Subject: Patrol robot for our yards and car parks

Hello,

We guard logistics yards and car parks, and can't staff every night round. We need an outdoor security patrol robot that drives itself round paved sites. It carries a zoom camera and a white lamp on a head that pans and tilts, sends live video over 5G, lets our control room speak and listen, and shows an amber beacon. We would take 200 a year.

To pass our gates and barriers it may be 700 mm wide, 1,000 mm long, 900 mm high and 90 kg at most. Some lanes are dead ends, so it must turn round in 1.2 m. We need 1.4 m/s, ramps of 15 degrees, thresholds of 50 mm, 8 hours on a charge, IP54, and 0 to 40 °C.

The head must turn all round without ever unwinding, at 50 degrees/s or more, and look from 25 degrees below the horizon to 80 above. The lamp should give 5 lx at 20 m. People will twist the head and put bags on it: its drive must survive that, and its support must bear 150 N.

From full speed on level, wet paving it must stand within 0.6 m of detecting a person. A touch at either end must stop it too, and it needs emergency stops to ISO 13850. One guard must be able to change the battery, and to move a dead robot off the road.

Our docks are built. Three sprung contacts, 150, 167 and 184 mm above the floor, sit on a nose that is 130 to 200 mm above the floor. They reach 115 mm in over the robot's rear end.

We can pay 30,000 euros each, with 20,000 for special tooling in all. The builder would be a usual maker of special vehicles, with machining, printing, welding, sheet metal and painting, and suppliers for mouldings, laminates, castings, forgings, extrusions, rubber and electronics.

Regards,
Site Operations

---

**Turning round in a dead end**

I size everything at the 90 kg limit. The lane of 1.2 m settles the running gear first. With car steering, a 420 mm wheelbase and 35 degrees of lock, the rear axle's middle runs on a radius of 600 mm, and the front corner of the robot sweeps a circle of about 2.2 m. Two driven wheels with castors would turn on the spot, but small castors stop at a 50 mm threshold. So I take four driven wheels and steer by skidding. The bumper's corners then sweep 1.08 m.

Skidding sets the torque. At a friction of 0.7, each wheel needs 0.7 × 221 N × 210/255 × 0.127 m = 16 N m. The ramp asks only 90 × 9.81 × sin 15° / 4 × 0.127 = 7.3 N m. At the threshold a front wheel needs at most 221 N × 0.101 m = 22 N m for a moment, and the rear wheels push. A 250 W, 3000 rpm servo motor gives 0.8 N m; through 25:1 at 0.9 that is 18 N m rated, with 40 peak, and 1.6 m/s on a 254 mm tyre. The price of skidding is tyre wear.

There is no suspension. A stock pneumatic tyre, 10 x 4.50-5, does that work on two spun rim halves.

**A battery between four motors**

The tub is 356 mm wide inside. In-line motors, lying across, would take 117 mm each for motor, brake and encoder alone. Two of them leave 122 mm, and the battery is 175 mm wide. Right-angle reducers let the motors lie along the robot beside the battery. Two motors reach 202 mm each from their axles toward each other, which fits the 420 mm wheelbase with 16 mm to spare.

The reducer shouldn't carry scrub loads, so each C45 axle runs in two 6204 bearings in its own turned 6061 housing. Wheel load and scrub together put about 1.2 kN on the outer bearing, against a static rating of some 6.5 kN. They bend the 20 mm journal with 28 N m, or 36 MPa. A V-ring turns with the hub before the shaft seal and throws off grit.

The tub is 2 mm mild steel, folded and welded, with 8 mm pads behind the axle housings. A frame of profiles would still need panels and seals; the tub is frame and enclosure in one.

The battery slides in from the rear, between guides, through an opening of 184 x 120 mm. Its hatch carries the rear bumper and the charging block, so eight screws free the lot. The block's three copper strips lie at the dock's heights, 100 mm in from the rear end, so the contacts are pressed back 15 mm.

**A body without moulds**

A laminate or a thermoformed shell would need large moulds, and the tooling money must also pay for the head's patterns. So the shell is flat facets of 2 mm 5052 sheet, laser-cut, bent and TIG-welded. Their cut edges are deburred by hand before coating, since paint draws thin on a sharp edge. Five facets of the nose come from one blank.

A welded shell is never exact, so only its deck locates it. The skirts have 9 mm holes for M5 screws, and are clamped where they happen to lie, on spacers.

This skin alone doesn't carry the head. A 5 mm pedestal under the deck does, from the tub's lips. With 150 N on a visor's outer edge and a 6 kg head, the nearer leg takes 175 N. Even as a bare cantilever of 109 mm, with 66 mm of metal left beside its windows, it sees 69 MPa, against a yield of about 190.

Electronics put about 118 W into the body. If the 80 mm fan moves half of its rated 64 m³/h, the air warms by 11 K. It leaves through slots in deck and brow, where gutters catch the rain and lead it out by hoses. Beacon, a short mast with the satellite antenna, and radio antennas sit on a rear tower. The visors pass it at 25 mm, so no finger is trapped.

**A head that people will twist**

Accelerating the head to 60 degrees/s in 0.2 s takes about 0.2 N m in pan, and pods 20 mm out of balance ask 0.5 N m in tilt. A direct belt drive would do, but it sags without current. A worm of one start on a 16 mm pitch circle has a thread slope of 1/16, below the mesh's friction of 0.08, so it holds the aim unpowered. From a NEMA 17 stepper: 0.1 N m × 30/16 × 0.96 × 50 × 0.4 = 3.6 N m.

A self-locking worm can't give way when the head is forced. Each wheel therefore sits on a tolerance ring that slips at 8 N m, some 73 N at a pod, and an encoder on the output keeps the true position. The worm's thrust is 3.6/0.025 = 144 N; disc springs preload its bearings with at least 160 N, so it has no end float at the rated torque. Pan and tilt share these pieces.

The housing is two sand-cast A356 halves. Die-casting tools would use up the tooling money, and milling both from solid wastes most of the block. The pod tubes are sawn from one extrusion.

A slip ring of twelve ways lets the head pan without end. The pods' wires run through the hollow tilt shaft, and a loop before it takes up the 120 degrees of tilt.

**Stopping, and getting home**

A laser scanner in the chin watches 0.8 m ahead. From 1.6 m/s the robot runs 0.20 m in the 0.125 s before it brakes, then 0.26 m at a friction of 0.5. Below 0.8 m/s the speed monitor has the scanner switched to a field of 0.4 m, for ramps. Safety edges, 620 mm long, stand across both ends, tyres included. They trip after 5 mm and have 40 mm of travel, which suits 0.2 m/s, so reversing is held to that. Scanner, edges, stop buttons and a speed monitor all go to one safety relay.

The brakes hold without current. To lift them, a guard turns a key switch and squeezes a sprung grip, which comes with the robot and plugs into a socket on the tail with 3 m of lead. The current is the robot's own 24 V, or comes from a hand pack that plugs into the grip. Grip and pack aren't in the model yet. The bumper brackets have eyes to tow by.

The 48 V, 32 Ah pack gives 1,380 Wh when a tenth is kept back. Electronics, drivers, turns and slopes take 133 W and rolling at 1.6 m/s about 36 W: 8.2 hours.

**Putting it together**

Axle units and motors go into the tub, then drivers, front bumper, a bench-tested electronics shelf and the pedestal. The fitted shell comes down over them. Its back and roof plug in at one connector; the nose's lamps, camera and stop button, and the fan, have plugs of their own. Wheels follow, then the head, built and wired on the bench, with one plug under its post. The battery and its hatch go in last. Fuses are reached through a hatch in the back, the shelf through one in the nose.

**Against the brief**

- Size: met, 620 x 878 x 790 mm of 700 x 1,000 x 900.
- Mass: met by sum, about 81 kg.
- Turning circle: met, 1.08 m.
- Speed: met, 1.6 m/s for 1.4.
- Ramp: met by calculation, below 0.8 m/s. Torque suffices, and the rear bumper clears the ramp's foot by 15 mm. The scanner, 182 mm up, sees the slope 0.47 m ahead, and with its field of 0.8 m alone it would stop the robot. So the computer keeps below 0.8 m/s before a ramp and on it, where the field of 0.4 m holds; down a wet ramp the robot then stops in 0.10 + 0.15 = 0.25 m.
- Threshold: missed at full speed. At low speed torque (22 of 40 N m) and clearance (56 mm) suffice; how slow spares the tub is to be worked out. Hit at full speed, the tub may yield at an axle pad's corner. The pads must grow, by how much is to be worked out, and will add some weight. The model that follows doesn't have the larger pads yet, and they hold up its release.
- Run time: not shown; 8.2 hours by estimate, a thin margin, to be tested. Capacity at 0 °C and with age must be worked out, and the pack enlarged if it falls short.
- IP54 and 0 to 40 °C: to be tested.
- Driving itself, video, speech and beacon: the bought units are fitted; driving and radio link are to be tested.
- Head: met as drawn; endless pan at 60 degrees/s, tilt from 30 down to 90 up. Looking straight up, the pods' rear ends pass the cast base by only 0.9 mm, which a sand casting can't be relied on to keep. The base's rim must be turned to size or made narrower.
- Lamp: twelve LEDs give about 3,000 cd, or 7 lx at 20 m; to be tested.
- 150 N on the head: met by calculation.
- Twisting: the drives are rated to slip at 8 N m; to be tested.
- Stopping: 0.46 m of 0.6 on level wet paving, met by calculation. Down a wet 15 degree ramp it would be 0.78 m, nearly the whole scanner field, which is one more reason to keep below 0.8 m/s there.
- Stop on touch: partly met. At 0.2 m/s the robot stops within the edge's travel, 25 + 4 = 29 mm after the trip of 35 left; at speed, forwards, the scanner has to act first, and sees nothing below 182 mm. Low obstacles need a sensor of their own, and the buyer must say if stopping before a touch is enough. The edges reach across the tyres: at 528 mm they would leave 46 mm of tyre on each side, where a touch isn't felt.
- Emergency stops: three buttons; conformity to be tested. Someone at the nose can't reach the two on the back, so the third is in the nose's hatch. It sits only 0.32 m above the ground, and one has to stoop for it; those on the back are at 0.55 m. ISO 13850 recommends 0.6 to 1.7 m, so all three must move up.
- Dock: met for heights and reach, with 6 mm between the nose and the safety edge. The nose must be narrower than 226 mm, to pass between the bumper brackets; the buyer has yet to confirm that.
- Battery change: not shown. One guard can undo it, though the screw in the sill needs an angled key; lifting 14.1 kg near the ground, by one handle, has to be assessed.
- Dead robot: the brakes can be lifted, with a separate hand pack if the battery is flat; whether one guard can push it is to be tested. Freed on a ramp, it pulls with 90 × 9.81 × sin 15° = 229 N and could run away, so the brakes lift only while the sprung grip is squeezed, and its lead reaches whoever pushes or tows. That leaves one hand free, too little against 229 N, so a towing aid for ramps has to be worked out.
- Price and tooling: not costed; 30,000 euros each at 200 a year, and 20,000 for tooling, must be checked before release. The folded shell, sand castings, stock tyres and shared head drives serve them.

design.py (build123d, millimetres) builds the pieces and their assembly, and ends with product, the parts list, where each made piece names the folder of its shop programs. Its other words: bodies: what moves as one, the first standing still; joins: how the copies of a body hold; joints: a tree, each at 0 in the pose drawn; couples: gears, screws, belts and cables; rolls: how it runs on the floor; cables: drawn only; order: each copy with the way it comes from, and how far; show: about six seconds of the product at work; along: threaded on before the wire is fixed; carries: the load of its use; yearly: how many are made in a year; spec: the ratings, loads, sizes and flows of such a product; drives: what moves each axis; tools: tool points with their payload; unit: two parts of one bought reducer or screw. Part 1 of 6:

FILE: design.py
"""Outdoor security patrol robot: skid-steered, with a twin-pod pan-tilt head. It faces -y."""

import math
from functools import cache

from build123d import *


# ---- Running gear
TYRE_D, TYRE_W, TYRE_WALL = 254, 110, 6  # tyre 10 x 4.50-5
TYRE_GROOVES, GROOVE_PITCH = 6, 14
TRACK, WHEELBASE = 510, 420
AXLE_Z = TYRE_D / 2
RIM_SEAT, RIM_HALF, RIM_LIP, RIM_T, RIM_BEND = 127, 45, 150, 3, 6  # 5 inch bead seat
RIM_BORE, RIM_PCD, VALVE_Z, VALVE_D = 40, 70, 17, 10  # wheel flange 4 x M8 on 70
TUBE_WALL, RIM_BAND = 1, (68, 1)  # the inner tube, and the band that keeps it off the rim's seam and spare hole
RIM_BOLTS = (102, 6, 30)  # circle, count, first angle: they hold the halves together when the wheel comes off

# ---- Tub
TUB_X, TUB_Y, TUB_Z, TUB_TOP, TUB_T, TUB_LIP = 180, 325, 60, 245, 2, 32  # half width, half length
TUB_DRAINS, DRAIN_D = [(-140, -290), (140, 290)], 10
PAD, PAD_T, BUMPER_PAD, PAD_WINDOW = 105, 8, (60, 70), (40, 34)  # tapped plates behind axle units and bumpers
TRAY_X, TRAY_Z, TRAY_T, TRAY_Y = 88, 80, 2, (-262, 310)
TRAY_WINDOWS = (130, 80, 100, 5)  # width, length, pitch, count
GUIDE_Y, GUIDE_Z, GUIDE_FLARE = (-130, 285), (68, 91), (25, 15)  # the battery's side guides; the lead-in's length and angle
BATTERY, BATTERY_Y, BATTERY_FOOT, BATTERY_TOE = (175, 512, 112), 26, 18, (70, 12)
BATTERY_SCREWS, BATTERY_HOLE = [(x, BATTERY_Y + BATTERY[1] / 2 + 10) for x in (-68, 68)], 7.5
BATTERY_HANDLE, BATTERY_KEY = (110, 36, 10, 48), 20  # span, reach, bar, height; the bevel that lets it in one way round only
BATTERY_SOCKETS = {"power": ((-25, 80), 30, 36), "charge": ((30, 80), 16, 20)}  # place, thread, the plug's diameter
SOCKET_L, PLUG_L, CLAMP_LIP = 8, 22, 15
DOOR, DOOR_Z, DOOR_T, DOOR_LAP = (184, 120), 137, 3, 14  # battery opening in the rear wall
DOOR_SCREWS = [(s * (DOOR[0] + DOOR_LAP) / 2, z) for s in (-1, 1) for z in (-50, 0, 50)] + [(0, s * (DOOR[1] + DOOR_LAP) / 2) for s in (-1, 1)]
BATTERY_DOOR_SCREWS = [(x, z) for x, z in DOOR_SCREWS if z > 0 or x == 0]  # at its lower sides, the rear bumper's screws hold that hatch
DOOR_WINGS = (350, 89)  # the battery hatch carries the rear bumper: width and height of its lower part
# The dock's contacts stand on a nose that reaches 115 over the rear safety edge, 130 to 200 above the floor
CHARGE, CHARGE_Z, CHARGE_GRID = (150, 58, 12), 30, (136, 40)
STRIP, STRIP_PITCH, STRIP_SCREWS = (116, 12, 4), 17, 96
STRIP_SLEEVE, SLEEVE_HOLE = (4.3, 7, CHARGE[2] - STRIP[2] - 1), 6.9  # brass, pressed in: no plastic lies in the clamp of a terminal
# Seals are drawn as cut, and reach into what squeezes them: rubber by a sixth, closed-cell foam by a third
GASKET_T, RUBBER_T, FOAM_T = 1, 1.2, 1.5  # the gap; the rubber or the foam that fills it
SEAL_T, SEAL_GAP = 3, 2  # foam strips
SKIRT_GAP, SKIRT_SEAL = 5, [(0, 230), (7, 230), (7, 234), (2.5, 241), (0, 241)]  # a sponge profile, as (out, z): the hem rides down its ramp
SHIMS = {d: (d + 0.1, outside, GASKET_T) for d, outside in ((3, 6), (4, 8), (5, 10), (6, 12), (8, 14))}  # they lie in the foam, and take the screws' force
RUBBER_GRIP = 0.5  # interference: a side on beads and plugs, in all on bushes and hoses
EARTH_STUD, LUG_L = (-165, 290), 20
PRESS = 0.02  # interference of keys
FIT, LEAD_IN = 0.01, 0.5  # each bearing has one ring this tight (k5, M7), and the other slides with this play (H7, g6)

# ---- Axle unit: heights run outboard from the tub's outer face
WHEEL_BEARING = (20, 47, 14)  # 6204
AXLE_JOURNAL, WHEEL_SEAT, WHEEL_SEAL = WHEEL_BEARING[0] + FIT, WHEEL_BEARING[1] + FIT, (30, 42, 7)
SPIGOT_D, SPIGOT_L, FLANGE_D, FLANGE_T, BARREL_D, BARREL_L = 88, 11, 126, 10, 60, 55
HOUSING_PCD, REDUCER_PCD = 108, 75
FLANGE_RING, FLANGE_GROOVE = (91, 2), (2.5, 1.55)  # O-ring
BEARINGS_AT = (-2, 28)
COLLAR_D, STUB_D, STUB_END, AXLE_END, NUT_D = 26, 18, -68, 104, 16
HUB_AT = BEARINGS_AT[1] + WHEEL_BEARING[2]
RIM_AT = TRACK / 2 - TUB_X
HUB_D, HUB_T, HUB_END, HUB_NECK = 88, 10, 80, 54
# A V-ring turns with the hub and flings the road's water and grit off; the room between it and the shaft seal is packed with grease.
V_RING = (40, 5, 5.5, 7)  # VA-40, 9 wide when free: shaft, height and width of the body, fitted width
WHEEL_SEAL_SUNK = 2.8  # below the barrel's end, so that both lips run on the hub's land
AXLE_RELIEF = (13, HUB_END - 2, 4)  # behind the thread: diameter, place, width
CENTRE_HOLE = (4, 3.5)  # 60 degrees, for tailstock and grinder
AXLE_KEY, KEYS_AT = (6, 25, 3.5, 2.8), (-42, 63)  # DIN 6885 A: width, length, depth in the shaft and in the hub
REDUCER, REDUCER_L, MOTOR, MOTOR_AT = 70, 64, 60, (85, 155, 185, 202)  # frame 60: flange, brake, encoder, tail
DRIVER, DRIVER_Z, DRIVER_GRID, DRIVER_PITCH = (150, 62, 30), 198, (130, 20), 21

# ---- Bumpers and scanner
BUMPER_Z, BEAM, BEAM_WALL, BEAM_DRAINS = 97, (608, 50, 20), 1.5, (-230, 230)
BEAM_GAP = 37  # leaves 25 for a finger before the tyres, and the edge meets a wall before the scanner does
EDGE, EDGE_SCREWS = (620, 54, 55), (-255, -85, 85, 255)  # as long as the robot is wide, so that a touch before the tyres is felt
EDGE_FOOT, EDGE_TRAVEL = 11, 40  # the safety edge's carrier, and the hollow that it gives by
BRACKET_X, BRACKET_W, BRACKET_TOP, BRACKET_T = 143, 60, 50, 3
BRACKET_SCREWS, BRACKET_KEEPERS = [[(x, y) for x in (-11, 11)] for y in (38, -8)]  # the keepers hold the rear bumper to its hatch
BRACKET_EYE = (14, 36, 21)  # for a shackle, to tow or lift by: diameter, height, way out from the wall
EDGE_LEAD, EDGE_LEAD_D, EDGE_ACCESS = (40, 12), 7.5, 11  # where the safety edge's lead and screws pass
GLAND, EDGE_SOCKET = 12, (16, 12)  # M12 x 1.5; the thread and length of the rear lead's socket
SCANNER, SCANNER_Z, SCANNER_GRID = (74, 66), (135, 173, 192, 205), (52, 20)  # foot, window, cap, top
NICHE_X, NICHE_Z = SCANNER[0] / 2 + 2, 208.5

# ---- Shell: corners of its inner skin on the +x side
SKIN_T, SKIN_R = 2, 2
SKIRT_X, SKIRT_Z, TAIL_Y, NOSE_Y = TUB_X + SKIRT_GAP, 213, TUB_Y + SKIRT_GAP, -363
# The deck on the pedestal alone locates the shell. The skirts are then clamped where they lie, with 2 of play each way in their holes.
SKIRT_SCREWS, SKIRT_HOLE = [(y, 221) for y in (-304, -100, 100, 304)], 9
SKIRT_SPACER = (5.3, 16, SKIRT_GAP)  # a spacer 1 thinner or thicker is taken where the gap asks for it
CHIN = Vector(146, -TUB_Y - SEAL_GAP, 151)
LIP = Vector(SKIRT_X, NOSE_Y, 237)
JAW_Z, WIDE_X, WIDE_Z = 207, 195, 314
BROW = Vector(166, -274, 358)
DECK_Y, DECK_Z = -150, 382
WING_TIP = Vector(154, TAIL_Y, 416)
TOWER_FOOT = Vector(128, 134, DECK_Z)  # leaves 25 for a finger beside the visors
ROOF_FRONT, ROOF_REAR = Vector(96, 145, 573), Vector(89, TAIL_Y, 597)
HATCH_FOOT, HATCH_TOP, HATCH_GAP = (168, 11), (158, 139), 0.8  # half width, way up the slope
FRAME_T, FRAME_LAP, FRAME_W, HATCH_EDGE = 5, 4, 15, 7
BEZEL, BEZEL_AT, BEZEL_GRID, NOSE_GLASS = (58, 40, 3), 43, (46, 28), (22, 1.5)
NOSE_EYE, NOSE_DIP = 15, 10  # the camera's ball under its dome, and how far it looks below the horizon
NOSE_STOP_AT = (100, 95)  # on the front hatch: its contacts pass beside the computer and above the shelf
SLOT, SLOT_X, SLOT_Z, SLOT_STUDS = (66, 14), 116, 222, 82
VENT_X, VENT_PITCH, VENT_W, VENT_L = 120, 11, 4, 80
# A gutter under each row of vents catches the rain, and has an outlet at each end; the air passes through windows in its walls
GUTTER, GUTTER_WALL, GUTTER_AT, GUTTER_FALL, GUTTER_TAPE = (42, 198), 2.4, (124, -145, 342), 6, 5
GUTTER_WINDOWS, GUTTER_SILL, GUTTER_SPOUT = (8, 10, 11, 16), 12, 10  # width, height, pitch, count; above the underside; the hose's socket
GUTTER_LUG, GUTTER_HOLE, GUTTER_STUDS_Y = (24, 14, 3), 7, {"brow": -256, "deck": -39}  # the wide holes let the plastic grow and shrink
HOSE, HOSE_OUTLET, REAR_HOSE_OUTLET = (6, 8), (-338, 214), (48, 256)  # bore and outside; (y, z) where they leave by the cheek and by the side
MAST, MAST_WALL, MAST_Y, MAST_TOP, MAST_FOOT, MAST_GRID = 50, 2, 288, 784, (60, 8), 28
MAST_CAP, MAST_BUSH = (64, 6), (14, 10, 16)  # the bush's hole
ROOF_BRACE = (176, 76, 5)  # carries a pull on the mast out to the tower's walls
BEACON_X, BEACON_Y, BEACON_Z, BEACON_D, BEACON_FOOT, BEACON_TOP = 30, 198, 597, 78, 100, 648
BEACON_FLUTES = (24, 2)  # count, radius
BEACON_SCREWS, BEACON_BASE_SCREWS = (56, 3, 90), (56, 3, 30)  # circle, count, first angle
# Fittings on the back, as (x, z)
STOPS_AT, RELEASE_AT, RESET_AT, SWITCH_AT = [(-58, 552), (58, 552)], (0, 552), (140, 340), (-142, 182)
AERIALS_AT, SPEAKER_AT, SERVICE_AT = [(-76, 478), (76, 478)], (0, 484), (0, 365)  # the fuses lie behind the service hatch
SONARS_AT = [(x, 275) for x in (-155, -78, 78, 155)]
SWITCH_BODY = (48, 48)  # the main switch is in the tub's rear wall, so that no 48 V goes into the shell
SWITCH_GRID, SWITCH_PLATE, SWITCH_HOLE, SWITCH_SPINDLE = 36, 4, 16, 6  # four screws take the knob's torque
PANEL_HOLE, PANEL_NOTCH = 22.3, (3.2, 24.1)  # IEC 60947-5-1: the notch keeps a button or key switch from turning
TOWING_AT, TOWING_SOCKET_L = (-140, 340), 10
SPEAKER, SPEAKER_GRID, FAN_GRID, CONTACTS_DEEP, RESET_DEEP = (76, 62), 62, 71.5, 47, 33  # the speaker's frame and cone

# ---- Pedestal and shelf
PEDESTAL_X, PEDESTAL_KNEE, PEDESTAL_L, PEDESTAL_T, PEDESTAL_R = 84, 138, 176, 5, 8
PEDESTAL_WINDOWS = (55, 85, 76)  # two in each leg: width, height, pitch
LIP_X = 165  # the row of nuts in the tub's lips
SHELF_X, SHELF_Y, SHELF_T, SHELF_EARS = 122, (-285, 299), 3, 215
BUFFER = (25, 20)
SHELF_Z = TUB_TOP + BUFFER[1]
SHELF_UNITS = {  # middle, size, holes in the foot plate: the screws go in from above
    "Computer": ((0, -218), (170, 116, 56), [(x, y) for x in (-92, 92) for y in (-45, 45)]),
    "Router": ((60, -88), (76, 104, 28), [(0, -59), (0, 59)]),
    "Inertial unit": ((0, 0), (44, 44, 22), [(0, -29), (0, 29)]),
    "Network switch": ((-68, 86), (64, 96, 26), [(0, -55), (0, 55)]),
    "Converter 24 V": ((60, 62), (74, 62, 32), [(-44, 22), (44, -22)]),
    "Converter 12 V": ((60, 134), (74, 62, 32), [(-44, 22), (44, -22)]),
}
UNIT_FOOT, SHELF_LAND = 2, 14  # the shelf is cut away under the larger units, which stand on a land this wide
SHELL_SOCKET, SHELL_SOCKET_AT, SHELL_SOCKET_HOLES, SHELL_PLUG = (60, 32, 24), (20, 282), [(-37, 0), (37, 0)], (25, 30)  # the plug's thread and diameter
BOARD_T = 1.6
MAIN_BOARD, MAIN_BOARD_AT, MAIN_BOARD_GRID, STANDOFF = (80, 100), (-62, -88), (70, 90), 10
MAIN_PLUGS = {"computer": (-20, -43), "lamp 1": (-7, -43), "lamp 2": (4, -43), "router": (18, -43), "supply": (-22, 42), "beacon": (-8, 43),
              "fan": (2, 43), "sonars": (17, 43), "driver 1": (-34, -26), "battery": (-34, -9), "relay": (-34, 8), "switch": (-34, 24),
              "driver 2": (34, -26), "head": (34, 0), "inertial": (34, 22)}
PLUG_H, PORT_PITCH = 7, 15
# The JST headers are XH on the main board and PH on the head board; these differ, so that no lead fits where it would do harm
PLUG_SERIES = {"relay": "PH", "inertial": "PH", "pan encoder": "ZH", "tilt encoder": "ZH", "lamp": "ZH"}
HEADER_H = {"XH": PLUG_H, "PH": 6, "ZH": 4.5}
RAIL_Y, RAIL_L, RAIL_SCREWS = 218, 310, 200  # top-hat rail EN 60715, 35 x 7.5
RAIL_UNITS = {"Speed monitor": (-143, (22.5, 99, 110)), "Circuit protector": (-121, (19, 90, 80)), "Safety relay": (-88, (45, 99, 110)),
              "Terminal block": (-44, (36, 52, 46)), "Contactor": (2, (45, 80, 86)), "Fuse block": (62, (70, 80, 62)),
              "Precharge unit": (108, (17.5, 80, 62)), "Brake module": (130, (22.5, 80, 62))}

# ---- Head
PAN_Y, TILT_Z = -60, 525
FOOT, FOOT_T, FOOT_GRID, SPOT_FACE = (150, 172), 7, (112, 152), (12, 1.5)
BOOT_D, BOOT_WALL, BOOT_L = 35, 5, 1.1 * BUFFER[1]
HEAD_SOCKET, HEAD_PLUG = (14, 8), (12, 20)  # the socket's thread in the post, and its length; the plug's thread and diameter
FOOT_Z = DECK_Z + SKIN_T + BUFFER[1]
DRUM_R, DRUM_H, DRUM_WALL, POST_PAD, CAST_R = (72, 69), 50, 4, (62, 8), 2.5
DRUM_CHAMFER = 1  # milled on both edges of the rim, where the turntable's screws and the pods pass the cast wall
DRAINS = [(-55, 0), (55, 0)]
TABLE_Z, TABLE_D, TABLE_T, TABLE_HUB, TABLE_PCD = 462, 136, 6, (50, 42), 124
HEAD_BEARING, SHAFT_BORE = (25, 37, 7), 13  # 6805
HEAD_JOURNAL, HEAD_SEAT = HEAD_BEARING[0] - FIT, HEAD_BEARING[1] - FIT
NECK_RING, NECK_GROOVE, BREATHER_AT = (130, 1.5), (2, 1.15), (0, -45)  # the O-ring between turntable and housing
PAN_SEAL, TILT_SEAL = (30, 42, 7), (25, 35, 7)
PAN_BEARINGS_AT, TABLE_SHOULDER = (-33, -10), 34  # below the turntable's top; the shoulder between them touches the outer rings only
POST_Z, POST_L, POST_FLANGE, POST_PILOT, POST_PCD = FOOT_Z + POST_PAD[1], 80, (56, 6), (20, 5), 44
CASE_X, CASE_Y, CASE_TOP, CASE_R, CASE_WALL, DRAFT = 69, 70, 49, 45, 5, 1.5  # about the tilt axis
CASE_FOOT, NECK_BORE, CASE_BAND, CASE_LINE = TABLE_Z - TILT_Z, 116, 9, 38  # line: degrees up the barrel
CASE_SCREWS, SEAM_SCREW_X, BLOCK_SCREW_X = [(y, 38) for y in (-30, 30)], 40, 64  # and where their heads seat
CASE_DOWELS = [(y, CASE_FOOT + 5) for y in (-63.5, 63.5)]
CASE_RECESS, CASE_RECESS_AT = (12, 16), (18, 74, -38)  # a shallow flute on each side of the seam's band: diameter, length; its middle
SEAT_X, TILT_BEARING_X, TILT_SHAFT_X, WIRE_HOLE_X, SHAFT_BUSH = 51, 53, 75, -32, (12.5, 10.5, 6)
STOP_PIN, STOP_R, STOP_GROOVE = (6, 10, 6), 25, (8, 3.5)  # diameter, length, depth in the pod; width, depth
TILT_RANGE = (-30, 90)
STOP_ARC = (180 + TILT_RANGE[0] - 1, TILT_RANGE[1] - TILT_RANGE[0] + 2)  # the pin meets the groove's ends 3 degrees beyond the range
HEAD_BOARD, HEAD_BOARD_X, HEAD_BOARD_GRID, HEAD_BOARD_HOLE = (100, 58), 47, (86, 46), 32
CARRIER_T, CARRIER_GAP, CARRIER_FORK, CARRIER_FOOT = 4, 3, 56, (14, 34, 8)  # the board stands on the turntable, clear of the housing
CARRIER_SCREWS, INSERT = [(-46, -10), (-46, 10)], (3, 4, 5)  # the inserts' thread, outside and length
HEAD_PLUGS = {"supply": (0, 23), "pan motor": (-31, -22), "tilt motor": (31, -22), "pan encoder": (-30, 22), "tilt encoder": (19.5, -6),
              "camera": (-21, 6), "lamp": (-21, -6)}
LAMP_PLUG = (-13.5, 0)
POD_X, POD, POD_L, POD_WALL, POD_FLAT, POD_END = 110, (80, 72), 124, 3, 31, 10
POD_SHIFT = (POD[0] - POD[1]) / 2
POD_PORTS = [(x * (POD_SHIFT + 22), y * 22) for x in (-1, 1) for y in (-1, 1)]
POD_TOP_PORT = (0, 31)  # a fifth screw above the camera's window
POD_PCD, POD_PLUG = 18, 25
POD_DOWEL = (3, 10, 6)  # two clock each pod to the shaft, and carry its torque: diameter, length, depth in the shaft
POD_RING, POD_CHAMFER = (23, 1), 1.4  # an O-ring in the corner between the shaft's chamfer and the pod's seat
CAMERA_GLASS, CAMERA_GRID, CAMERA_POST, CAP_THREAD = (44, 3), (49, 24), 25, 6.8
WIPER_AT, WIPER_L, WIPER_PARK, WIPER_SWEEP = (4, -26.5), 42, 65, 80
WIPER_CASE, WIPER_POCKET, WIPER_BUSH, WIPER_SHAFT = (12, 10, 30), 2, 6, (3, 2.5)  # the pocket keeps the motor from turning; the shaft and its flat
WIPER_LIFT, WIPER_HUB, WIPER_PRESS = 4, (7, 4), 0.3  # the arm above the glass; its hub; how far the blade's lip is bent over
LAMP_GLASS, LAMP_BOARD, LAMP_SCREWS, LENS, LENS_HOLE = (60, 52, 3), (60, 48), 52, (10, 6.8), 10.2
LEDS = [(22.5 * math.cos(a), 19.5 * math.sin(a)) for a in (math.radians(22.5 + 45 * k) for k in range(8))] + [(x, y) for x in (-6, 6) for y in (-5.5, 5.5)]
VISOR_T, VISOR_GAP, VISOR_L, VISOR_ARCS, VISOR_SCREWS, VISOR_CORNER = 1.5, 4, 160, (115, 56), 80, 4

# ---- Worm drive, alike for pan and tilt: z is the wheel's axis, the worm lies along x
MODULE, TEETH, PRESSURE_ANGLE, WHEEL_W, BACKLASH = 1, 50, 20, 10, 0.04
# The mesh is packed with a synthetic worm-gear grease with PTFE: at a friction of 0.08 it gives back 0.42 of the work.
# The wheel is throated, so the worm bears on a line: 210 MPa at the rated 3.6 N m, and 315 when the clutch slips.
# The wheel sits on a tolerance ring, which slips at 8 N m if a hand forces the head; the encoder on the shaft keeps the position.
CLUTCH_D, CLUTCH_FLANGE, CLUTCH_TOP, CLUTCH_RING = 35, (40, 3), 13, (33.5, 8)
CLUTCH_BORE, WHEEL_BORE = HEAD_BEARING[0] + 0.04, CLUTCH_D + 0.06
WORM_D, WORM_L, WORM_NECK, WORM_END = 16, 22, 10.5, 43
WORM_Y = (MODULE * TEETH + WORM_D) / 2
LEAD = math.pi * MODULE
WORM_BEARING, WORM_SPAN = (8, 19, 6), 16  # 698
WORM_JOURNAL, WORM_STUB, WORM_SEAT = WORM_BEARING[0] + FIT / 2, WORM_BEARING[0] - 0.02, WORM_BEARING[1] + FIT
# Two disc springs between shims press the worm's bearings against the motor plate: 160 to 215 N at the ends of all tolerances.
# The rated torque thrusts with 144 N, so the worm has no end float.
WORM_SPRING, SPRING_FITTED, WORM_SHIM = (9.2, 18, 0.45), 0.65, (13, 18.9, 0.5)  # DIN 2093 C 18, 1.05 high when free; DIN 988 13 x 19
WORM_PACK = 2 * (SPRING_FITTED + WORM_SHIM[2])
BLOCK, BLOCK_X, BLOCK_Y, BLOCK_Z, BLOCK_WINDOW, BLOCK_BORE = 28, (-27, 22), 22, -15, (32, 14, 6), 14
BLOCK_SCREWS, PLATE_SCREWS, PLATE_T = [(-16, 46), (6, 46)], [(46, -5), (46, 9)], 3
# The block swings on one dowel, its screws in wide holes: 0.2 each way at the mesh, to set the backlash and to take up wear.
BLOCK_PIVOT, BLOCK_DOWEL, BLOCK_HOLE = (16, 46), (4, 6), 4.8  # the dowel's diameter, and its depth in the block
STEPPER, STEPPER_L, STEPPER_GRID, STEPPER_Y = 42.3, 34, 31, 38  # NEMA 17
STEPPER_CAPS, STEPPER_LEADS_Z = (8, 9), -28.6
BELT_PITCH, BELT_TEETH, BELT_W, BELT_SPAN, BELT_X = 2, 65, 6, 41.76, 31.5  # GT2
WORM_PULLEY, STEPPER_PULLEY = (30, 8, (16, 7), 22, 4), (16, 5, (13, 6), 13, 3)  # teeth, bore, hub, flange, set screws
PULLEYS, PULLEY_FACE = (WORM_PULLEY[0], STEPPER_PULLEY[0]), 7
STEPPER_Z = math.sqrt(BELT_SPAN**2 - (STEPPER_Y - WORM_Y) ** 2)
WHEEL_KEY, WHEEL_KEY_Z, WHEEL_SCREW_Z = (4, 16, 2.5, 1.8), 4, 9.8
READER_SCREWS = [(-32, -8), (-32, 8)]

PITCH = {2.5: 0.45, 3: 0.5, 4: 0.7, 5: 0.8, 6: 1, 8: 1.25, GLAND: 1.5, 16: 2}
CLEAR = {2.5: 2.9, 3: 3.4, 4: 4.5, 5: 5.5, 6: 6.6, 8: 9}
CLINCH = {4: (5.4, 7.9, 2), 5: (6.4, 8.7, 2), 6: (8.7, 11, 4)}  # hole, body, height
SUNK_HEAD = {3: 6.72, 4: 8.96}  # ISO 10642
HEAVY_WASHERS = {4: (4.3, 12, 1.6), 5: (5.3, 15, 2)}  # DIN 7349: thick enough to bridge a wide hole
WHEEL_CLIP = {"t": 1.75, "groove": 49.5, "slot": 1.85, "lug": 6.4, "back": 4.4, "hole": 2.5, "gap": 7.3}  # DIN 472, 47
SHAFT_CLIP = {"t": 1.2, "groove": 23.9, "slot": 1.3, "lug": 4.4, "back": 3, "hole": 2, "gap": 4.2}  # DIN 471, 25
CLUTCH_CLIP = {"t": 1.5, "groove": 33, "slot": 1.6, "lug": 5.6, "back": 3.9, "hole": 2.5, "gap": 5}  # DIN 471, 35
UP, DOWN = (Align.CENTER, Align.CENTER, Align.MIN), (Align.CENTER, Align.CENTER, Align.MAX)
FLIP = Rot(180, 0, 0)


# ---- Features

def frame(origin, x_dir, z_dir):
    return Plane(origin, x_dir, z_dir).location


def grid(across, along):
    return [(x * across / 2, y * along / 2) for x in (-1, 1) for y in (-1, 1)]


def circle_of(diameter, count=4, start=45):
    angles = [math.radians(start + 360 * k / count) for k in range(count)]
    return [(diameter / 2 * math.cos(a), diameter / 2 * math.sin(a)) for a in angles]


def up(z):
    return Pos(0, 0, z)


def on_each(frames, *places):
    return [outer * place for outer in frames for place in places]


def spots(face, points, z=0):
    """Places on a face, its z pointing out of the work."""
    return [face * Pos(x, y, z) for x, y in points]


def beneath(face, points, z=0):
    """The same places, seen from the other side."""
    return [place * FLIP for place in spots(face, points, z)]


def drill(places, d, depth):
    with Locations(*places):
        Cylinder(d / 2, depth, align=DOWN, mode=Mode.SUBTRACT)


def tap(places, d, depth):
    """A blind thread, with its tap drill three pitches deeper."""
    drill(places, d, depth)
    drill(places, d - PITCH[d], depth + 3 * PITCH[d])


def countersink(places, d, depth):
    drill(places, CLEAR[d], depth)
    with Locations(*places):
        Cone(d / 2, SUNK_HEAD[d] / 2, (SUNK_HEAD[d] - d) / 2, align=DOWN, mode=Mode.SUBTRACT)


def lead_in(place, d):
    """Chamfers the mouth of a bore."""
    with Locations(place):
        Cone(d / 2, d / 2 + LEAD_IN, LEAD_IN, align=DOWN, mode=Mode.SUBTRACT)


def keyed_hole(places, depth):
    """A panel hole with its notch."""
    wide, over = PANEL_NOTCH
    drill(places, PANEL_HOLE, depth)
    with Locations(*places):
        Box(wide, over - PANEL_HOLE / 2, depth, align=(Align.CENTER, Align.MIN, Align.MAX), mode=Mode.SUBTRACT)


def turn(outline, mode=Mode.ADD):
    """Revolves an outline of (diameter, z) about z."""
    with BuildSketch(Plane.XZ) as section:
        Polygon(*[(d / 2, z) for d, z in outline], align=None)
    revolve(section.sketch, axis=Axis.Z, mode=mode)


def slab(size, radius, z=0, at=(0, 0), mode=Mode.ADD):
    """A block with round upright corners, standing on z."""
    with BuildSketch(Plane.XY.offset(z)) as plan:
        with Locations(at):
            RectangleRounded(size[0], size[1], radius)
    extrude(plan.sketch, amount=size[2], mode=mode)


def bent_strip(points, t, r):
    """Section of a bent sheet: the points follow one skin, and the metal lies to their left."""
    points = [Vector(p) for p in points]
    ways = [(b - a).normalized() for a, b in zip(points, points[1:])]
    lefts = [Vector(-w.Y, w.X) for w in ways]
    mitres = [lefts[0], *((a + b) / (1 + a.dot(b)) for a, b in zip(lefts, lefts[1:])), lefts[-1]]
    others = [p + m * t for p, m in zip(points, mitres)]
    with BuildSketch() as section:
        Polygon(*others, *points[::-1], align=None)
        for k in range(1, len(points) - 1):
            pair = (others[k], points[k]) if ways[k - 1].cross(ways[k]).Z > 0 else (points[k], others[k])
            for corner, radius in zip(pair, (r, r + t)):
                fillet(section.vertices().sort_by_distance(corner)[0], radius)
    return section.sketch


def groove(clip, d, z):
    """A circlip's groove in a shaft or bore of diameter d, from z upward."""
    mouth = 2 * d - clip["groove"]
    turn([(clip["groove"], z), (mouth, z), (mouth, z + clip["slot"]), (clip["groove"], z + clip["slot"])], Mode.SUBTRACT)


def keyseat(place, key):
    """A tight seat (P9) for a round-ended key; place lies on its floor."""
    with BuildSketch(Plane(place)) as seat:
        SlotOverall(key[1], key[0] - PRESS)
    extrude(seat.sketch, amount=key[0], mode=Mode.SUBTRACT)


# ---- The shell's facets

def other_side(p):
    return Vector(-p.X, p.Y, p.Z)


def through(a, b, c):
    return Plane(a, (b - a).normalized(), (b - a).cross(c - a))


def meet(a, b, plane):
    """Where the line through a and b meets a plane."""
    return a + (b - a) * ((plane.origin - a).dot(plane.z_dir) / (b - a).dot(plane.z_dir))


def shell_facets():
    """Each facet's corners, anticlockwise from outside."""
    back = Vector(0, 1, 0)
    jaw = Vector(meet(CHIN, LIP, Plane.XY.offset(JAW_Z)).X, NOSE_Y, JAW_Z)
    wide = Vector(WIDE_X, meet(LIP, BROW, Plane.XY.offset(WIDE_Z)).Y, WIDE_Z)
    shoulder = through(wide, BROW, WING_TIP)
    deck = meet(Vector(0, DECK_Y, DECK_Z), Vector(1, DECK_Y, DECK_Z), shoulder)
    sill_front, sill_rear = Vector(SKIRT_X, CHIN.Y, LIP.Z), Vector(SKIRT_X, TAIL_Y, LIP.Z)
    hem_front, hem_rear = Vector(SKIRT_X, CHIN.Y, SKIRT_Z), Vector(SKIRT_X, TAIL_Y, SKIRT_Z)
    hip = meet(sill_rear, wide + back * (TAIL_Y - wide.Y), shoulder)
    gutter = meet(WING_TIP, meet(deck, TOWER_FOOT, Plane.XZ.offset(-TAIL_Y)), through(TOWER_FOOT, ROOF_FRONT, ROOF_REAR))

    def across(*corners):
        return [*corners, *map(other_side, corners[::-1])]

    return {"chin": across(CHIN, jaw), "band": across(jaw, LIP), "slope": across(LIP, wide, BROW),
            "brow": across(BROW, deck), "deck": across(deck, TOWER_FOOT),
            "tower": across(TOWER_FOOT, ROOF_FRONT), "roof": across(ROOF_FRONT, ROOF_REAR),
            "tail": across(ROOF_REAR, gutter, WING_TIP, hip, sill_rear, hem_rear),
            "cheek": [CHIN, sill_front, LIP, jaw], "skirt": [hem_front, hem_rear, sill_rear, sill_front],
            "side": [LIP, sill_front, sill_rear, hip, wide], "shoulder": [wide, hip, WING_TIP, deck, BROW],
            "wing": [deck, WING_TIP, gutter, TOWER_FOOT], "flank": [TOWER_FOOT, gutter, ROOF_REAR, ROOF_FRONT]}


FACETS = shell_facets()


def normal(corners):
    return sum((a.cross(b) for a, b in zip(corners, corners[1:] + corners[:1])), Vector()).normalized()


def crease(name, a, b):
    """The facet beyond the edge from a to b, and the angle to it: negative in a valley."""
    for a, b in ((a, b), (other_side(b), other_side(a))):
        for other, corners in FACETS.items():
            if other != name and (b, a) in zip(corners, corners[1:] + corners[:1]):
                n, m = normal(FACETS[name]), normal(corners)
                return other, math.atan2(n.cross(m).dot((b - a).normalized()), n.dot(m))
    return None, 0


def flat_of(name, bent_to=()):
    """A facet's flat land: set back from its bends, and from the weld seams that lie in a valley."""
    corners, n, lines = FACETS[name], normal(FACETS[name]), []
    for a, b in zip(corners, corners[1:] + corners[:1]):
        other, angle = crease(name, a, b)
        back = (SKIN_R * (other in bent_to) + SKIN_T * (angle < 0)) * math.tan(abs(angle) / 2)
        inward = n.cross((b - a).normalized())
        lines.append((a + inward * back, b + inward * back, inward))
    land = []
    for (a, b, inward), (c, _, next_inward) in zip(lines[-1:] + lines, lines):
        land += [b, c] if inward.dot(next_inward) > 0.9999 else [meet(a, b, Plane(c, z_dir=next_inward))]
    return land


def fold(*names):
    """Adds a panel that is bent from one blank through these facets."""
    lands = {name: flat_of(name, names) for name in names}
    for name in names:
        extrude(Face(Wire.make_polygon(lands[name])), amount=SKIN_T, dir=normal(FACETS[name]))
    for name, other in zip(names, names[1:]):
        corners, n = FACETS[name], normal(FACETS[name])
        a, b = next((a, b) for a, b in zip(corners, corners[1:] + corners[:1]) if crease(name, a, b)[0] == other)
        angle, along = crease(name, a, b)[1], (b - a).normalized()
        radius = SKIN_R if angle > 0 else -(SKIN_R + SKIN_T)
        start = a + n.cross(along) * abs(radius * math.tan(angle / 2))
        axis = Axis(start - n * radius, along)
        spans = [[(p - start).dot(along) for p in lands[k] if abs((p - axis.position).cross(along).length - abs(radius)) < 1e-6] for k in (name, other)]
        p, q = start + along * max(map(min, spans)), start + along * min(map(max, spans))
        strip = Face(Wire.make_polygon([p, q, q + n * SKIN_T, p + n * SKIN_T]))
        add(Solid.revolve(strip, abs(math.degrees(angle)), axis if angle > 0 else axis.reverse()))


def face_of(name):
    """The outer face of a facet that spans the robot: the origin is the middle of its lower or front edge."""
    corner, n = FACETS[name][0], normal(FACETS[name])
    return frame(Vector(0, corner.Y, corner.Z) + n * SKIN_T, (1, 0, 0), n)


def on_roof(x, y):
    top = meet(Vector(x, y, 0), Vector(x, y, 1), Plane(face_of("roof")))
    return frame(top, (1, 0, 0), normal(FACETS["roof"]))


def under_skin(name, x, y):
    """A place on the inside of deck or brow, its z pointing into the robot."""
    inside = Plane(face_of(name) * up(-SKIN_T))
    return frame(meet(Vector(x, y, 0), Vector(x, y, 1), inside), (1, 0, 0), -inside.z_dir)


def outlet(name, y, z):
    """A place on the inside of a side facet, its z pointing out of the robot."""
    inside = Plane(FACETS[name][0], z_dir=normal(FACETS[name]))
    return Plane(meet(Vector(0, y, z), Vector(1, y, z), inside), z_dir=inside.z_dir).location


def both_sides(name):
    """The two places of a flat side piece, which is turned over for the -x side."""
    a, b = FACETS[name][:2]
    way, n = (b - a).normalized(), normal(FACETS[name])
    return [frame(a, way, n), frame(other_side(a + n * SKIN_T), other_side(way), -other_side(n))]


# ---- Places
HERE = Location()
CORNERS = [(sx, sy) for sy in (-1, 1) for sx in (-1, 1)]
WHEELS = [frame((sx * TUB_X, sy * WHEELBASE / 2, AXLE_Z), (0, -sy, 0), (sx, 0, 0)) for sx, sy in CORNERS]
MOTORS = [frame((sx * (TUB_X - SPIGOT_L - REDUCER_L / 2), sy * WHEELBASE / 2, AXLE_Z), (sy, 0, 0), (0, -sy, 0)) for sx, sy in CORNERS]
SIDES = [frame((s * TUB_X, 0, 0), (0, s, 0), (s, 0, 0)) for s in (-1, 1)]
FRONT, REAR = ENDS = [frame((0, s * TUB_Y, 0), (-s, 0, 0), (0, s, 0)) for s in (-1, 1)]
BUMPER_FACES = [FRONT, REAR * up(GASKET_T + DOOR_T)]
BRACKET_SEATS = [Pos(x, BUMPER_Z) for x in (-BRACKET_X, BRACKET_X)]
BRACKETS, BEAMS = on_each(BUMPER_FACES, *BRACKET_SEATS), on_each(BUMPER_FACES, Pos(0, BUMPER_Z, BEAM_GAP))
BUMPER_HOLES, KEEPER_HOLES = (on_each(BRACKET_SEATS, *spots(HERE, points)) for points in (BRACKET_SCREWS, BRACKET_KEEPERS))
EDGE_HOLE = Pos(0, BUMPER_Z) * Pos(*EDGE_LEAD)
EDGE_SOCKET_FACE = BUMPER_FACES[1] * EDGE_HOLE * up(GASKET_T)
MAIN_SWITCH = REAR * Pos(*SWITCH_AT)
REAR_DOOR = REAR * Pos(0, DOOR_Z)
CHARGE_SEAT = REAR_DOOR * Pos(0, CHARGE_Z, GASKET_T + DOOR_T)
CHARGER = CHARGE_SEAT * up(GASKET_T)
BATTERY_SEAT = Pos(0, BATTERY_Y, TRAY_Z)
BATTERY_CLAMP = BATTERY_SEAT * Pos(0, -BATTERY[1] / 2 - BATTERY_FOOT)
BATTERY_MOUTHS = {name: frame((x, BATTERY[1] / 2 + SOCKET_L, z), (-1, 0, 0), (0, 1, 0)) for name, ((x, z), _, _) in BATTERY_SOCKETS.items()}
GUIDES = [Pos(s * TRAY_X, 0, sum(GUIDE_Z) / 2) * Rot(0, angle, 0) for s, angle in ((1, 0), (-1, 180))]
STRIPS = [(0, k * STRIP_PITCH) for k in (-1, 0, 1)]
STRIP_HOLES = [(s * STRIP_SCREWS / 2, y) for _, y in STRIPS for s in (-1, 1)]
STRIP_LUGS = beneath(CHARGER, STRIP_HOLES[::2], -0.8)
SCANNER_FACE = FRONT * Pos(0, sum(SCANNER_Z[:2]) / 2)
DRIVERS = [side * Pos(0, DRIVER_Z) for side in SIDES]
SKIRT_NUTS = [place for side in SIDES for place in spots(side, SKIRT_SCREWS)]
PEDESTAL_HOLES = [(x, y) for x in (-LIP_X, LIP_X) for y in (-60, 0, 60)]
SHELF_HOLES = grid(2 * LIP_X, 2 * SHELF_EARS)
LIP_NUTS = sorted([(x, y + PAN_Y) for x, y in PEDESTAL_HOLES] + SHELF_HOLES)
EARTH = Pos(*EARTH_STUD, TUB_TOP)
SHELF = Pos(0, 0, SHELF_Z + SHELF_T)
UNIT_HOLES = [(at[0] + x, at[1] + y) for at, _, holes in (*SHELF_UNITS.values(), (SHELL_SOCKET_AT, SHELL_SOCKET, SHELL_SOCKET_HOLES)) for x, y in holes]
SHELL_MOUTH = SHELF * Pos(*SHELL_SOCKET_AT, SHELL_SOCKET[2])
MAIN_BOARD_FACE = SHELF * Pos(*MAIN_BOARD_AT, STANDOFF - SHELF_T)
MAIN_BOARD_HOLES = spots(SHELF * Pos(*MAIN_BOARD_AT), grid(*MAIN_BOARD_GRID))
RAIL_HOLES = [(s * RAIL_SCREWS / 2, RAIL_Y) for s in (-1, 1)]
SLOPE = face_of("slope")
BEZEL_FACE = SLOPE * Pos(0, BEZEL_AT, GASKET_T)
SLOTS = [frame((s * SLOT_X, NOSE_Y - SKIN_T, SLOT_Z), (1, 0, 0), (0, -1, 0)) for s in (-1, 1)]
SLOT_HOLES = [place for slot in SLOTS for place in spots(slot, [(-SLOT_STUDS / 2, 0), (SLOT_STUDS / 2, 0)])]
VENTS = [face_of(name) * Pos(s * (VENT_X + shift), y) for name, shift, y in (("brow", 8, 72), ("deck", 0, 56)) for s in (-1, 1)]
GUTTERS = [Pos(s * GUTTER_AT[0], *GUTTER_AT[1:]) * Rot(GUTTER_FALL, 0, 0) for s in (-1, 1)]
GUTTER_SIDES = [frame((s * GUTTER[0] / 2, 0, GUTTER_SILL + GUTTER_WINDOWS[1] / 2), (0, s, 0), (s, 0, 0)) for s in (-1, 1)]
GUTTER_OUTLETS = [frame((0, s * GUTTER[1] / 2, GUTTER_WALL + HOSE[0] / 2), (1, 0, 0), (0, s, 0)) for s in (-1, 1)]
GUTTER_STUDS = [under_skin(name, s * GUTTER_AT[0], y) for s in (-1, 1) for name, y in GUTTER_STUDS_Y.items()]
CHEEK_OUTLET, SIDE_OUTLET = outlet("cheek", *HOSE_OUTLET), outlet("side", *REAR_HOSE_OUTLET)
BACK = frame((0, TAIL_Y + SKIN_T, 0), (-1, 0, 0), (0, 1, 0))
SERVICE, TOWING = BACK * Pos(*SERVICE_AT), BACK * Pos(*TOWING_AT)
STOPS = [*spots(BACK, STOPS_AT), SLOPE * Pos(*NOSE_STOP_AT, GASKET_T)]
MAST_SEAT, BEACON_SEAT = on_roof(0, MAST_Y), on_roof(BEACON_X, BEACON_Y)
ROOF_SLOPE = math.degrees(math.acos(normal(FACETS["roof"]).Z))
HEAD_FOOT, TABLE, TILT = Pos(0, PAN_Y, FOOT_Z), Pos(0, PAN_Y, TABLE_Z), Pos(0, PAN_Y, TILT_Z)
HEAD_SOCKET_FACE = Pos(0, PAN_Y, POST_Z - POST_PILOT[1]) * FLIP
PAN_DRIVE = TABLE * Pos(0, 0, -BLOCK_Z)
CASE_DRIVE = frame((SEAT_X + BLOCK_Z, 0, 0), (0, 0, -1), (-1, 0, 0))
TILT_DRIVE = TILT * CASE_DRIVE
DRIVES = [PAN_DRIVE, TILT_DRIVE]
OUTWARD = [frame((0, 0, 0), (0, s, 0), (s, 0, 0)) for s in (-1, 1)]  # z along the tilt axis, y up
WORM = frame((0, WORM_Y, 0), (0, 1, 0), (1, 0, 0))
PLATE = frame((BLOCK_X[1], 0, 0), (0, 1, 0), (1, 0, 0))
STEPPER_FACE = PLATE * Pos(STEPPER_Y, STEPPER_Z)
HEAD_BOARD_FACE = TILT * OUTWARD[0] * up(HEAD_BOARD_X) * FLIP
STEPPER_BODY = STEPPER_FACE * Rot(0, 0, 180)  # its leads point away from the worm
BELT_ANGLE = math.degrees(math.atan2(STEPPER_Z, STEPPER_Y - WORM_Y))
PODS = [TILT * frame((s * POD_X, 0, 0), (s, 0, 0), (0, -s, 0)) for s in (-1, 1)]  # x outward, y up
POD_FACES = [TILT * frame((s * POD_X, -POD_L / 2, 0), (1, 0, 0), (0, -1, 0)) for s in (-1, 1)]  # camera, lamp
POD_BACKS = [TILT * frame((s * POD_X, POD_L / 2, 0), (-1, 0, 0), (0, 1, 0)) for s in (-1, 1)]
POD_INSIDE = frame((-POD_FLAT, 0, 0), (0, 1, 0), (1, 0, 0))
WIPER = POD_FACES[0] * Pos(*WIPER_AT, GASKET_T + POD_END)  # on the face of the camera's front
VISOR_HOLES = [frame((0, POD[1] / 2, z), (1, 0, 0), (0, 1, 0)) for z in (-VISOR_SCREWS / 2, VISOR_SCREWS / 2)]


# ---- Chassis

def make_tub():
    x, lip = TUB_X, TUB_X - TUB_LIP
    section = bent_strip([(-lip, TUB_TOP), (-x, TUB_TOP), (-x, TUB_Z), (x, TUB_Z), (x, TUB_TOP), (lip, TUB_TOP)], TUB_T, TUB_T)
    with BuildPart() as tub:
        extrude(Plane.XZ * section, amount=TUB_Y - TUB_T, both=True)
        drill(WHEELS, SPIGOT_D + 0.6, TUB_T)
        drill([place for wheel in WHEELS for place in spots(wheel, circle_of(HOUSING_PCD))], CLEAR[8], TUB_T)
        drill([place for driver in DRIVERS for place in spots(driver, grid(*DRIVER_GRID))], CLEAR[4], TUB_T)
        drill(SKIRT_NUTS, CLINCH[5][0], TUB_T)
        drill(spots(HERE, LIP_NUTS, TUB_TOP), CLINCH[6][0], TUB_T)
        drill([EARTH], 5, TUB_T)
        drill(beneath(HERE, TUB_DRAINS, TUB_Z), DRAIN_D, TUB_T)
    return tub.part


def end_wall():
    """Adds the plate that closes an end of the tub; its outer face lies on z = 0."""
    slab((2 * TUB_X, TUB_TOP - TUB_Z, TUB_T), 2 * TUB_T, -TUB_T, (0, (TUB_TOP + TUB_Z) / 2))
    drill(BUMPER_HOLES, CLEAR[8], TUB_T)


def make_front_wall():
    with BuildPart() as wall:
        end_wall()
        middle = Pos(0, sum(SCANNER_Z[:2]) / 2)
        drill(spots(middle, grid(*SCANNER_GRID)), CLEAR[4], TUB_T)
        drill([middle], 18, TUB_T)
        drill([EDGE_HOLE], GLAND + 0.5, TUB_T)
    return wall.part


def battery_opening(z, t):
    """Cuts the battery's way; one upper corner stays, which only its bevelled edge passes."""
    with BuildSketch(Plane.XY.offset(z)) as opening:
        with Locations((0, DOOR_Z)):
            Rectangle(*DOOR)
        chamfer(opening.vertices().sort_by_distance((DOOR[0], DOOR_Z + DOOR[1]))[0], BATTERY_KEY + 2)
        fillet(opening.vertices(), 3)
    extrude(opening.sketch, amount=t, mode=Mode.SUBTRACT)

def make_rear_wall():
    with BuildPart() as wall:
        end_wall()
        battery_opening(-TUB_T, TUB_T)
        drill(spots(Pos(0, DOOR_Z), BATTERY_DOOR_SCREWS), CLINCH[4][0], TUB_T)
        drill([Pos(*SWITCH_AT)], SWITCH_HOLE, TUB_T)
        drill(spots(Pos(*SWITCH_AT), grid(SWITCH_GRID, SWITCH_GRID)), CLEAR[4], TUB_T)
    return wall.part


def make_axle_pad():
    with BuildPart() as pad:
        slab((PAD, PAD, PAD_T), 20, -PAD_T)
        drill([HERE], SPIGOT_D + 0.6, PAD_T)
        drill(spots(HERE, circle_of(HOUSING_PCD)), 8, PAD_T)
    return pad.part


def make_bumper_pad():
    with BuildPart() as pad:
        low, rim = BRACKET_TOP + 2 - BUMPER_PAD[1], (BUMPER_PAD[0] - PAD_WINDOW[0]) / 2
        slab((*BUMPER_PAD, PAD_T), 4, -PAD_T, (0, low + BUMPER_PAD[1] / 2))
        slab((*PAD_WINDOW, PAD_T), 6, -PAD_T, (0, low + rim + PAD_WINDOW[1] / 2), Mode.SUBTRACT)
        drill(spots(HERE, BRACKET_SCREWS), 8, PAD_T)
    return pad.part


def make_battery_tray():
    floor = TUB_Z + TUB_T
    section = bent_strip([(TRAY_X, floor), (TRAY_X, TRAY_Z), (-TRAY_X, TRAY_Z), (-TRAY_X, floor)], TRAY_T, TRAY_T)
    with BuildPart() as tray:
        extrude(Plane.XZ.offset(-TRAY_Y[0]) * section, amount=TRAY_Y[1] - TRAY_Y[0], dir=(0, 1, 0))
        drill(spots(HERE, BATTERY_SCREWS, TRAY_Z), CLINCH[6][0], TRAY_T)
        wide, long, pitch, count = TRAY_WINDOWS
        for k in range(count):
            slab((wide, long, TRAY_T), 12, TRAY_Z - TRAY_T, (0, BATTERY_Y + (k - (count - 1) / 2) * pitch), Mode.SUBTRACT)
    return tray.part


def make_battery_guide():
    """Lies against the tray's flange; turned over, it serves the other side."""
    long, angle = GUIDE_FLARE
    mouth = Vector(0, GUIDE_Y[1]) + Vector(0, long).rotate(Axis.Z, -angle)
    section = bent_strip([mouth, (0, GUIDE_Y[1]), (0, GUIDE_Y[0])], TRAY_T, TRAY_T)
    with BuildPart() as guide:
        extrude(section, amount=(GUIDE_Z[1] - GUIDE_Z[0]) / 2, dir=(0, 0, 1), both=True)
    return guide.part


def make_battery_clamp():
    """A toe clamp: the battery's front foot slides under its foam pad, and stops on its upright with the screw holes in line."""
    lip = BATTERY_TOE[1] + SEAL_GAP
    section = bent_strip([(0, 0), (0, lip), (CLAMP_LIP, lip)], TUB_T, TUB_T)
    with BuildPart() as clamp:
        extrude(Plane.YZ * section, amount=BATTERY_TOE[0] / 2 + 3, both=True)
    return clamp.part


def make_battery_pad():
    with BuildPart() as pad:
        slab((BATTERY_TOE[0], CLAMP_LIP - 3, SEAL_T), 1, -SEAL_T, (0, CLAMP_LIP / 2 + 1))
    return pad.part


def door_plate(t, hole):
    """Adds the plate of the service hatch, or of its gasket."""
    slab((DOOR[0] + 2 * DOOR_LAP, DOOR[1] + 2 * DOOR_LAP, t), 6)
    drill(spots(HERE, DOOR_SCREWS, t), hole, t)


def battery_door_plate(t, small, large):
    """Adds the plate of the battery hatch, or of its gasket; y = 0 is the floor."""
    with BuildSketch() as outline:
        with Locations((0, DOOR_Z - DOOR[1] / 2 - DOOR_LAP)):
            Rectangle(DOOR[0] + 2 * DOOR_LAP, DOOR[1] + 2 * DOOR_LAP, align=(Align.CENTER, Align.MIN))
            Rectangle(*DOOR_WINGS, align=(Align.CENTER, Align.MIN))
        fillet(outline.vertices(), 6)
    extrude(outline.sketch, amount=t)
    drill(spots(Pos(0, DOOR_Z), BATTERY_DOOR_SCREWS, t), small, t)
    drill(on_each(BUMPER_HOLES, up(t)), large, t)


def charge_window(t, hole, y=CHARGE_Z):
    """Cuts the way for the strips' terminals, and the holes of the block's screws."""
    slab((STRIP_SCREWS + 18, 2 * STRIP_PITCH + 15, t), 4, 0, (0, y), Mode.SUBTRACT)
    drill(spots(Pos(0, y), grid(*CHARGE_GRID), t), hole, t)


def rear_hatch_plate():
    """Adds the hatch as it is cut from the sheet."""
    battery_door_plate(DOOR_T, CLEAR[4], CLEAR[8])
    charge_window(DOOR_T, CLINCH[4][0], DOOR_Z + CHARGE_Z)
    drill([EDGE_HOLE * FLIP], EDGE_SOCKET[0] + 0.2, DOOR_T)


def make_rear_hatch():
    """Comes off with the rear bumper and the charging block."""
    with BuildPart() as hatch:
        rear_hatch_plate()
        countersink(on_each(KEEPER_HOLES, FLIP), 4, DOOR_T)
    return hatch.part


def make_battery_gasket():
    with BuildPart() as gasket:
        battery_door_plate(FOAM_T, SHIMS[4][1], SHIMS[8][1])
        battery_opening(0, FOAM_T)
    return gasket.part


def make_rear_gasket():
    with BuildPart() as gasket:
        door_plate(FOAM_T, SHIMS[4][1])
        slab((*DOOR, FOAM_T), 3, mode=Mode.SUBTRACT)
    return gasket.part


def make_charge_gasket():
    with BuildPart() as gasket:
        slab((*CHARGE[:2], RUBBER_T), 6, 0, (0, CHARGE_Z))
        charge_window(RUBBER_T, CLEAR[4])
    return gasket.part


def make_scanner_gasket():
    with BuildPart() as gasket:
        slab((SCANNER[0] - 2, SCANNER_Z[1] - SCANNER_Z[0] - 2, RUBBER_T), 3)
        drill([FLIP], 26, RUBBER_T)
        drill(beneath(HERE, grid(*SCANNER_GRID)), CLEAR[4], RUBBER_T)
    return gasket.part


def make_charge_block():
    with BuildPart() as block:
        slab(CHARGE, 6)
        for at in STRIPS:  # the strips lie 1 below the face
            slab((STRIP[0] + 0.6, STRIP[1] + 0.6, STRIP[2] + 1), 3.3, CHARGE[2] - STRIP[2] - 1, at, Mode.SUBTRACT)
        drill(spots(HERE, STRIP_HOLES, CHARGE[2]), SLEEVE_HOLE, CHARGE[2])
        countersink(spots(HERE, grid(*CHARGE_GRID), CHARGE[2]), 4, CHARGE[2])
    return block.part


def make_charge_strip():
    with BuildPart() as strip:
        slab(STRIP, 3)
        countersink(spots(HERE, [(-STRIP_SCREWS / 2, 0), (STRIP_SCREWS / 2, 0)], STRIP[2]), 4, STRIP[2])
    return strip.part


BEAM_DRAIN_HOLES = [frame((x, -BEAM[1] / 2, BEAM[2] / 2), (1, 0, 0), (0, -1, 0)) for x in BEAM_DRAINS]


def make_bumper_beam():
    with BuildPart() as beam:
        with BuildSketch(Plane.YZ):
            with Locations((0, BEAM[2] / 2)):
                RectangleRounded(BEAM[1], BEAM[2], 2 * BEAM_WALL)
                RectangleRounded(BEAM[1] - 2 * BEAM_WALL, BEAM[2] - 2 * BEAM_WALL, BEAM_WALL, mode=Mode.SUBTRACT)
        extrude(amount=BEAM[0] / 2, both=True)
        drill([Pos(x, 0, BEAM[2]) for x in EDGE_SCREWS], CLEAR[5], BEAM_WALL)
        drill([Pos(x, 0) * FLIP for x in EDGE_SCREWS], EDGE_ACCESS, BEAM_WALL)
        drill([Pos(*EDGE_LEAD, BEAM[2])], EDGE_LEAD_D, BEAM[2])
        drill(BEAM_DRAIN_HOLES, 5, BEAM_WALL)
    return beam.part


def make_bumper_bracket():
    half, low = BRACKET_W / 2, -BEAM[1] / 2 + 4
    section = bent_strip([(-half, BEAM_GAP), (-half, 0), (half, 0), (half, BEAM_GAP)], BRACKET_T, BRACKET_T)
    with BuildPart() as bracket:
        extrude(Plane.XZ.offset(-low) * section, amount=BRACKET_TOP - low, dir=(0, 1, 0))
        drill(spots(HERE, BRACKET_SCREWS, BRACKET_T), CLEAR[8], BRACKET_T)
        drill(spots(HERE, BRACKET_KEEPERS, BRACKET_T), 4, BRACKET_T)
        drill([frame((half, *BRACKET_EYE[1:]), (0, 1, 0), (1, 0, 0))], BRACKET_EYE[0], BRACKET_W)
    return bracket.part


def make_pedestal():
    top, foot = DECK_Z, TUB_TOP + PEDESTAL_T
    half = [(TUB_X - 2, foot), (PEDESTAL_KNEE, foot), (PEDESTAL_X, top)]
    section = bent_strip(half + [(-x, z) for x, z in half[::-1]], PEDESTAL_T, PEDESTAL_R)
    with BuildPart() as pedestal:
        extrude(Plane.XZ * section, amount=PEDESTAL_L / 2, both=True)
        drill(spots(HERE, PEDESTAL_HOLES, foot), CLEAR[6], PEDESTAL_T)
        drill(spots(HERE, grid(*FOOT_GRID), top), CLINCH[6][0], PEDESTAL_T)
        drill([Pos(0, 0, top)], 30, PEDESTAL_T)
        for s in (-1, 1):
            leg = Plane((s * (PEDESTAL_KNEE + PEDESTAL_X) / 2, 0, (foot + top) / 2), (0, 1, 0), (s * (top - foot), 0, PEDESTAL_KNEE - PEDESTAL_X))
            with BuildSketch(leg):
                with GridLocations(PEDESTAL_WINDOWS[2], 0, 2, 1):
                    RectangleRounded(*PEDESTAL_WINDOWS[:2], 12)
            extrude(amount=-PEDESTAL_T, mode=Mode.SUBTRACT)
    return pedestal.part
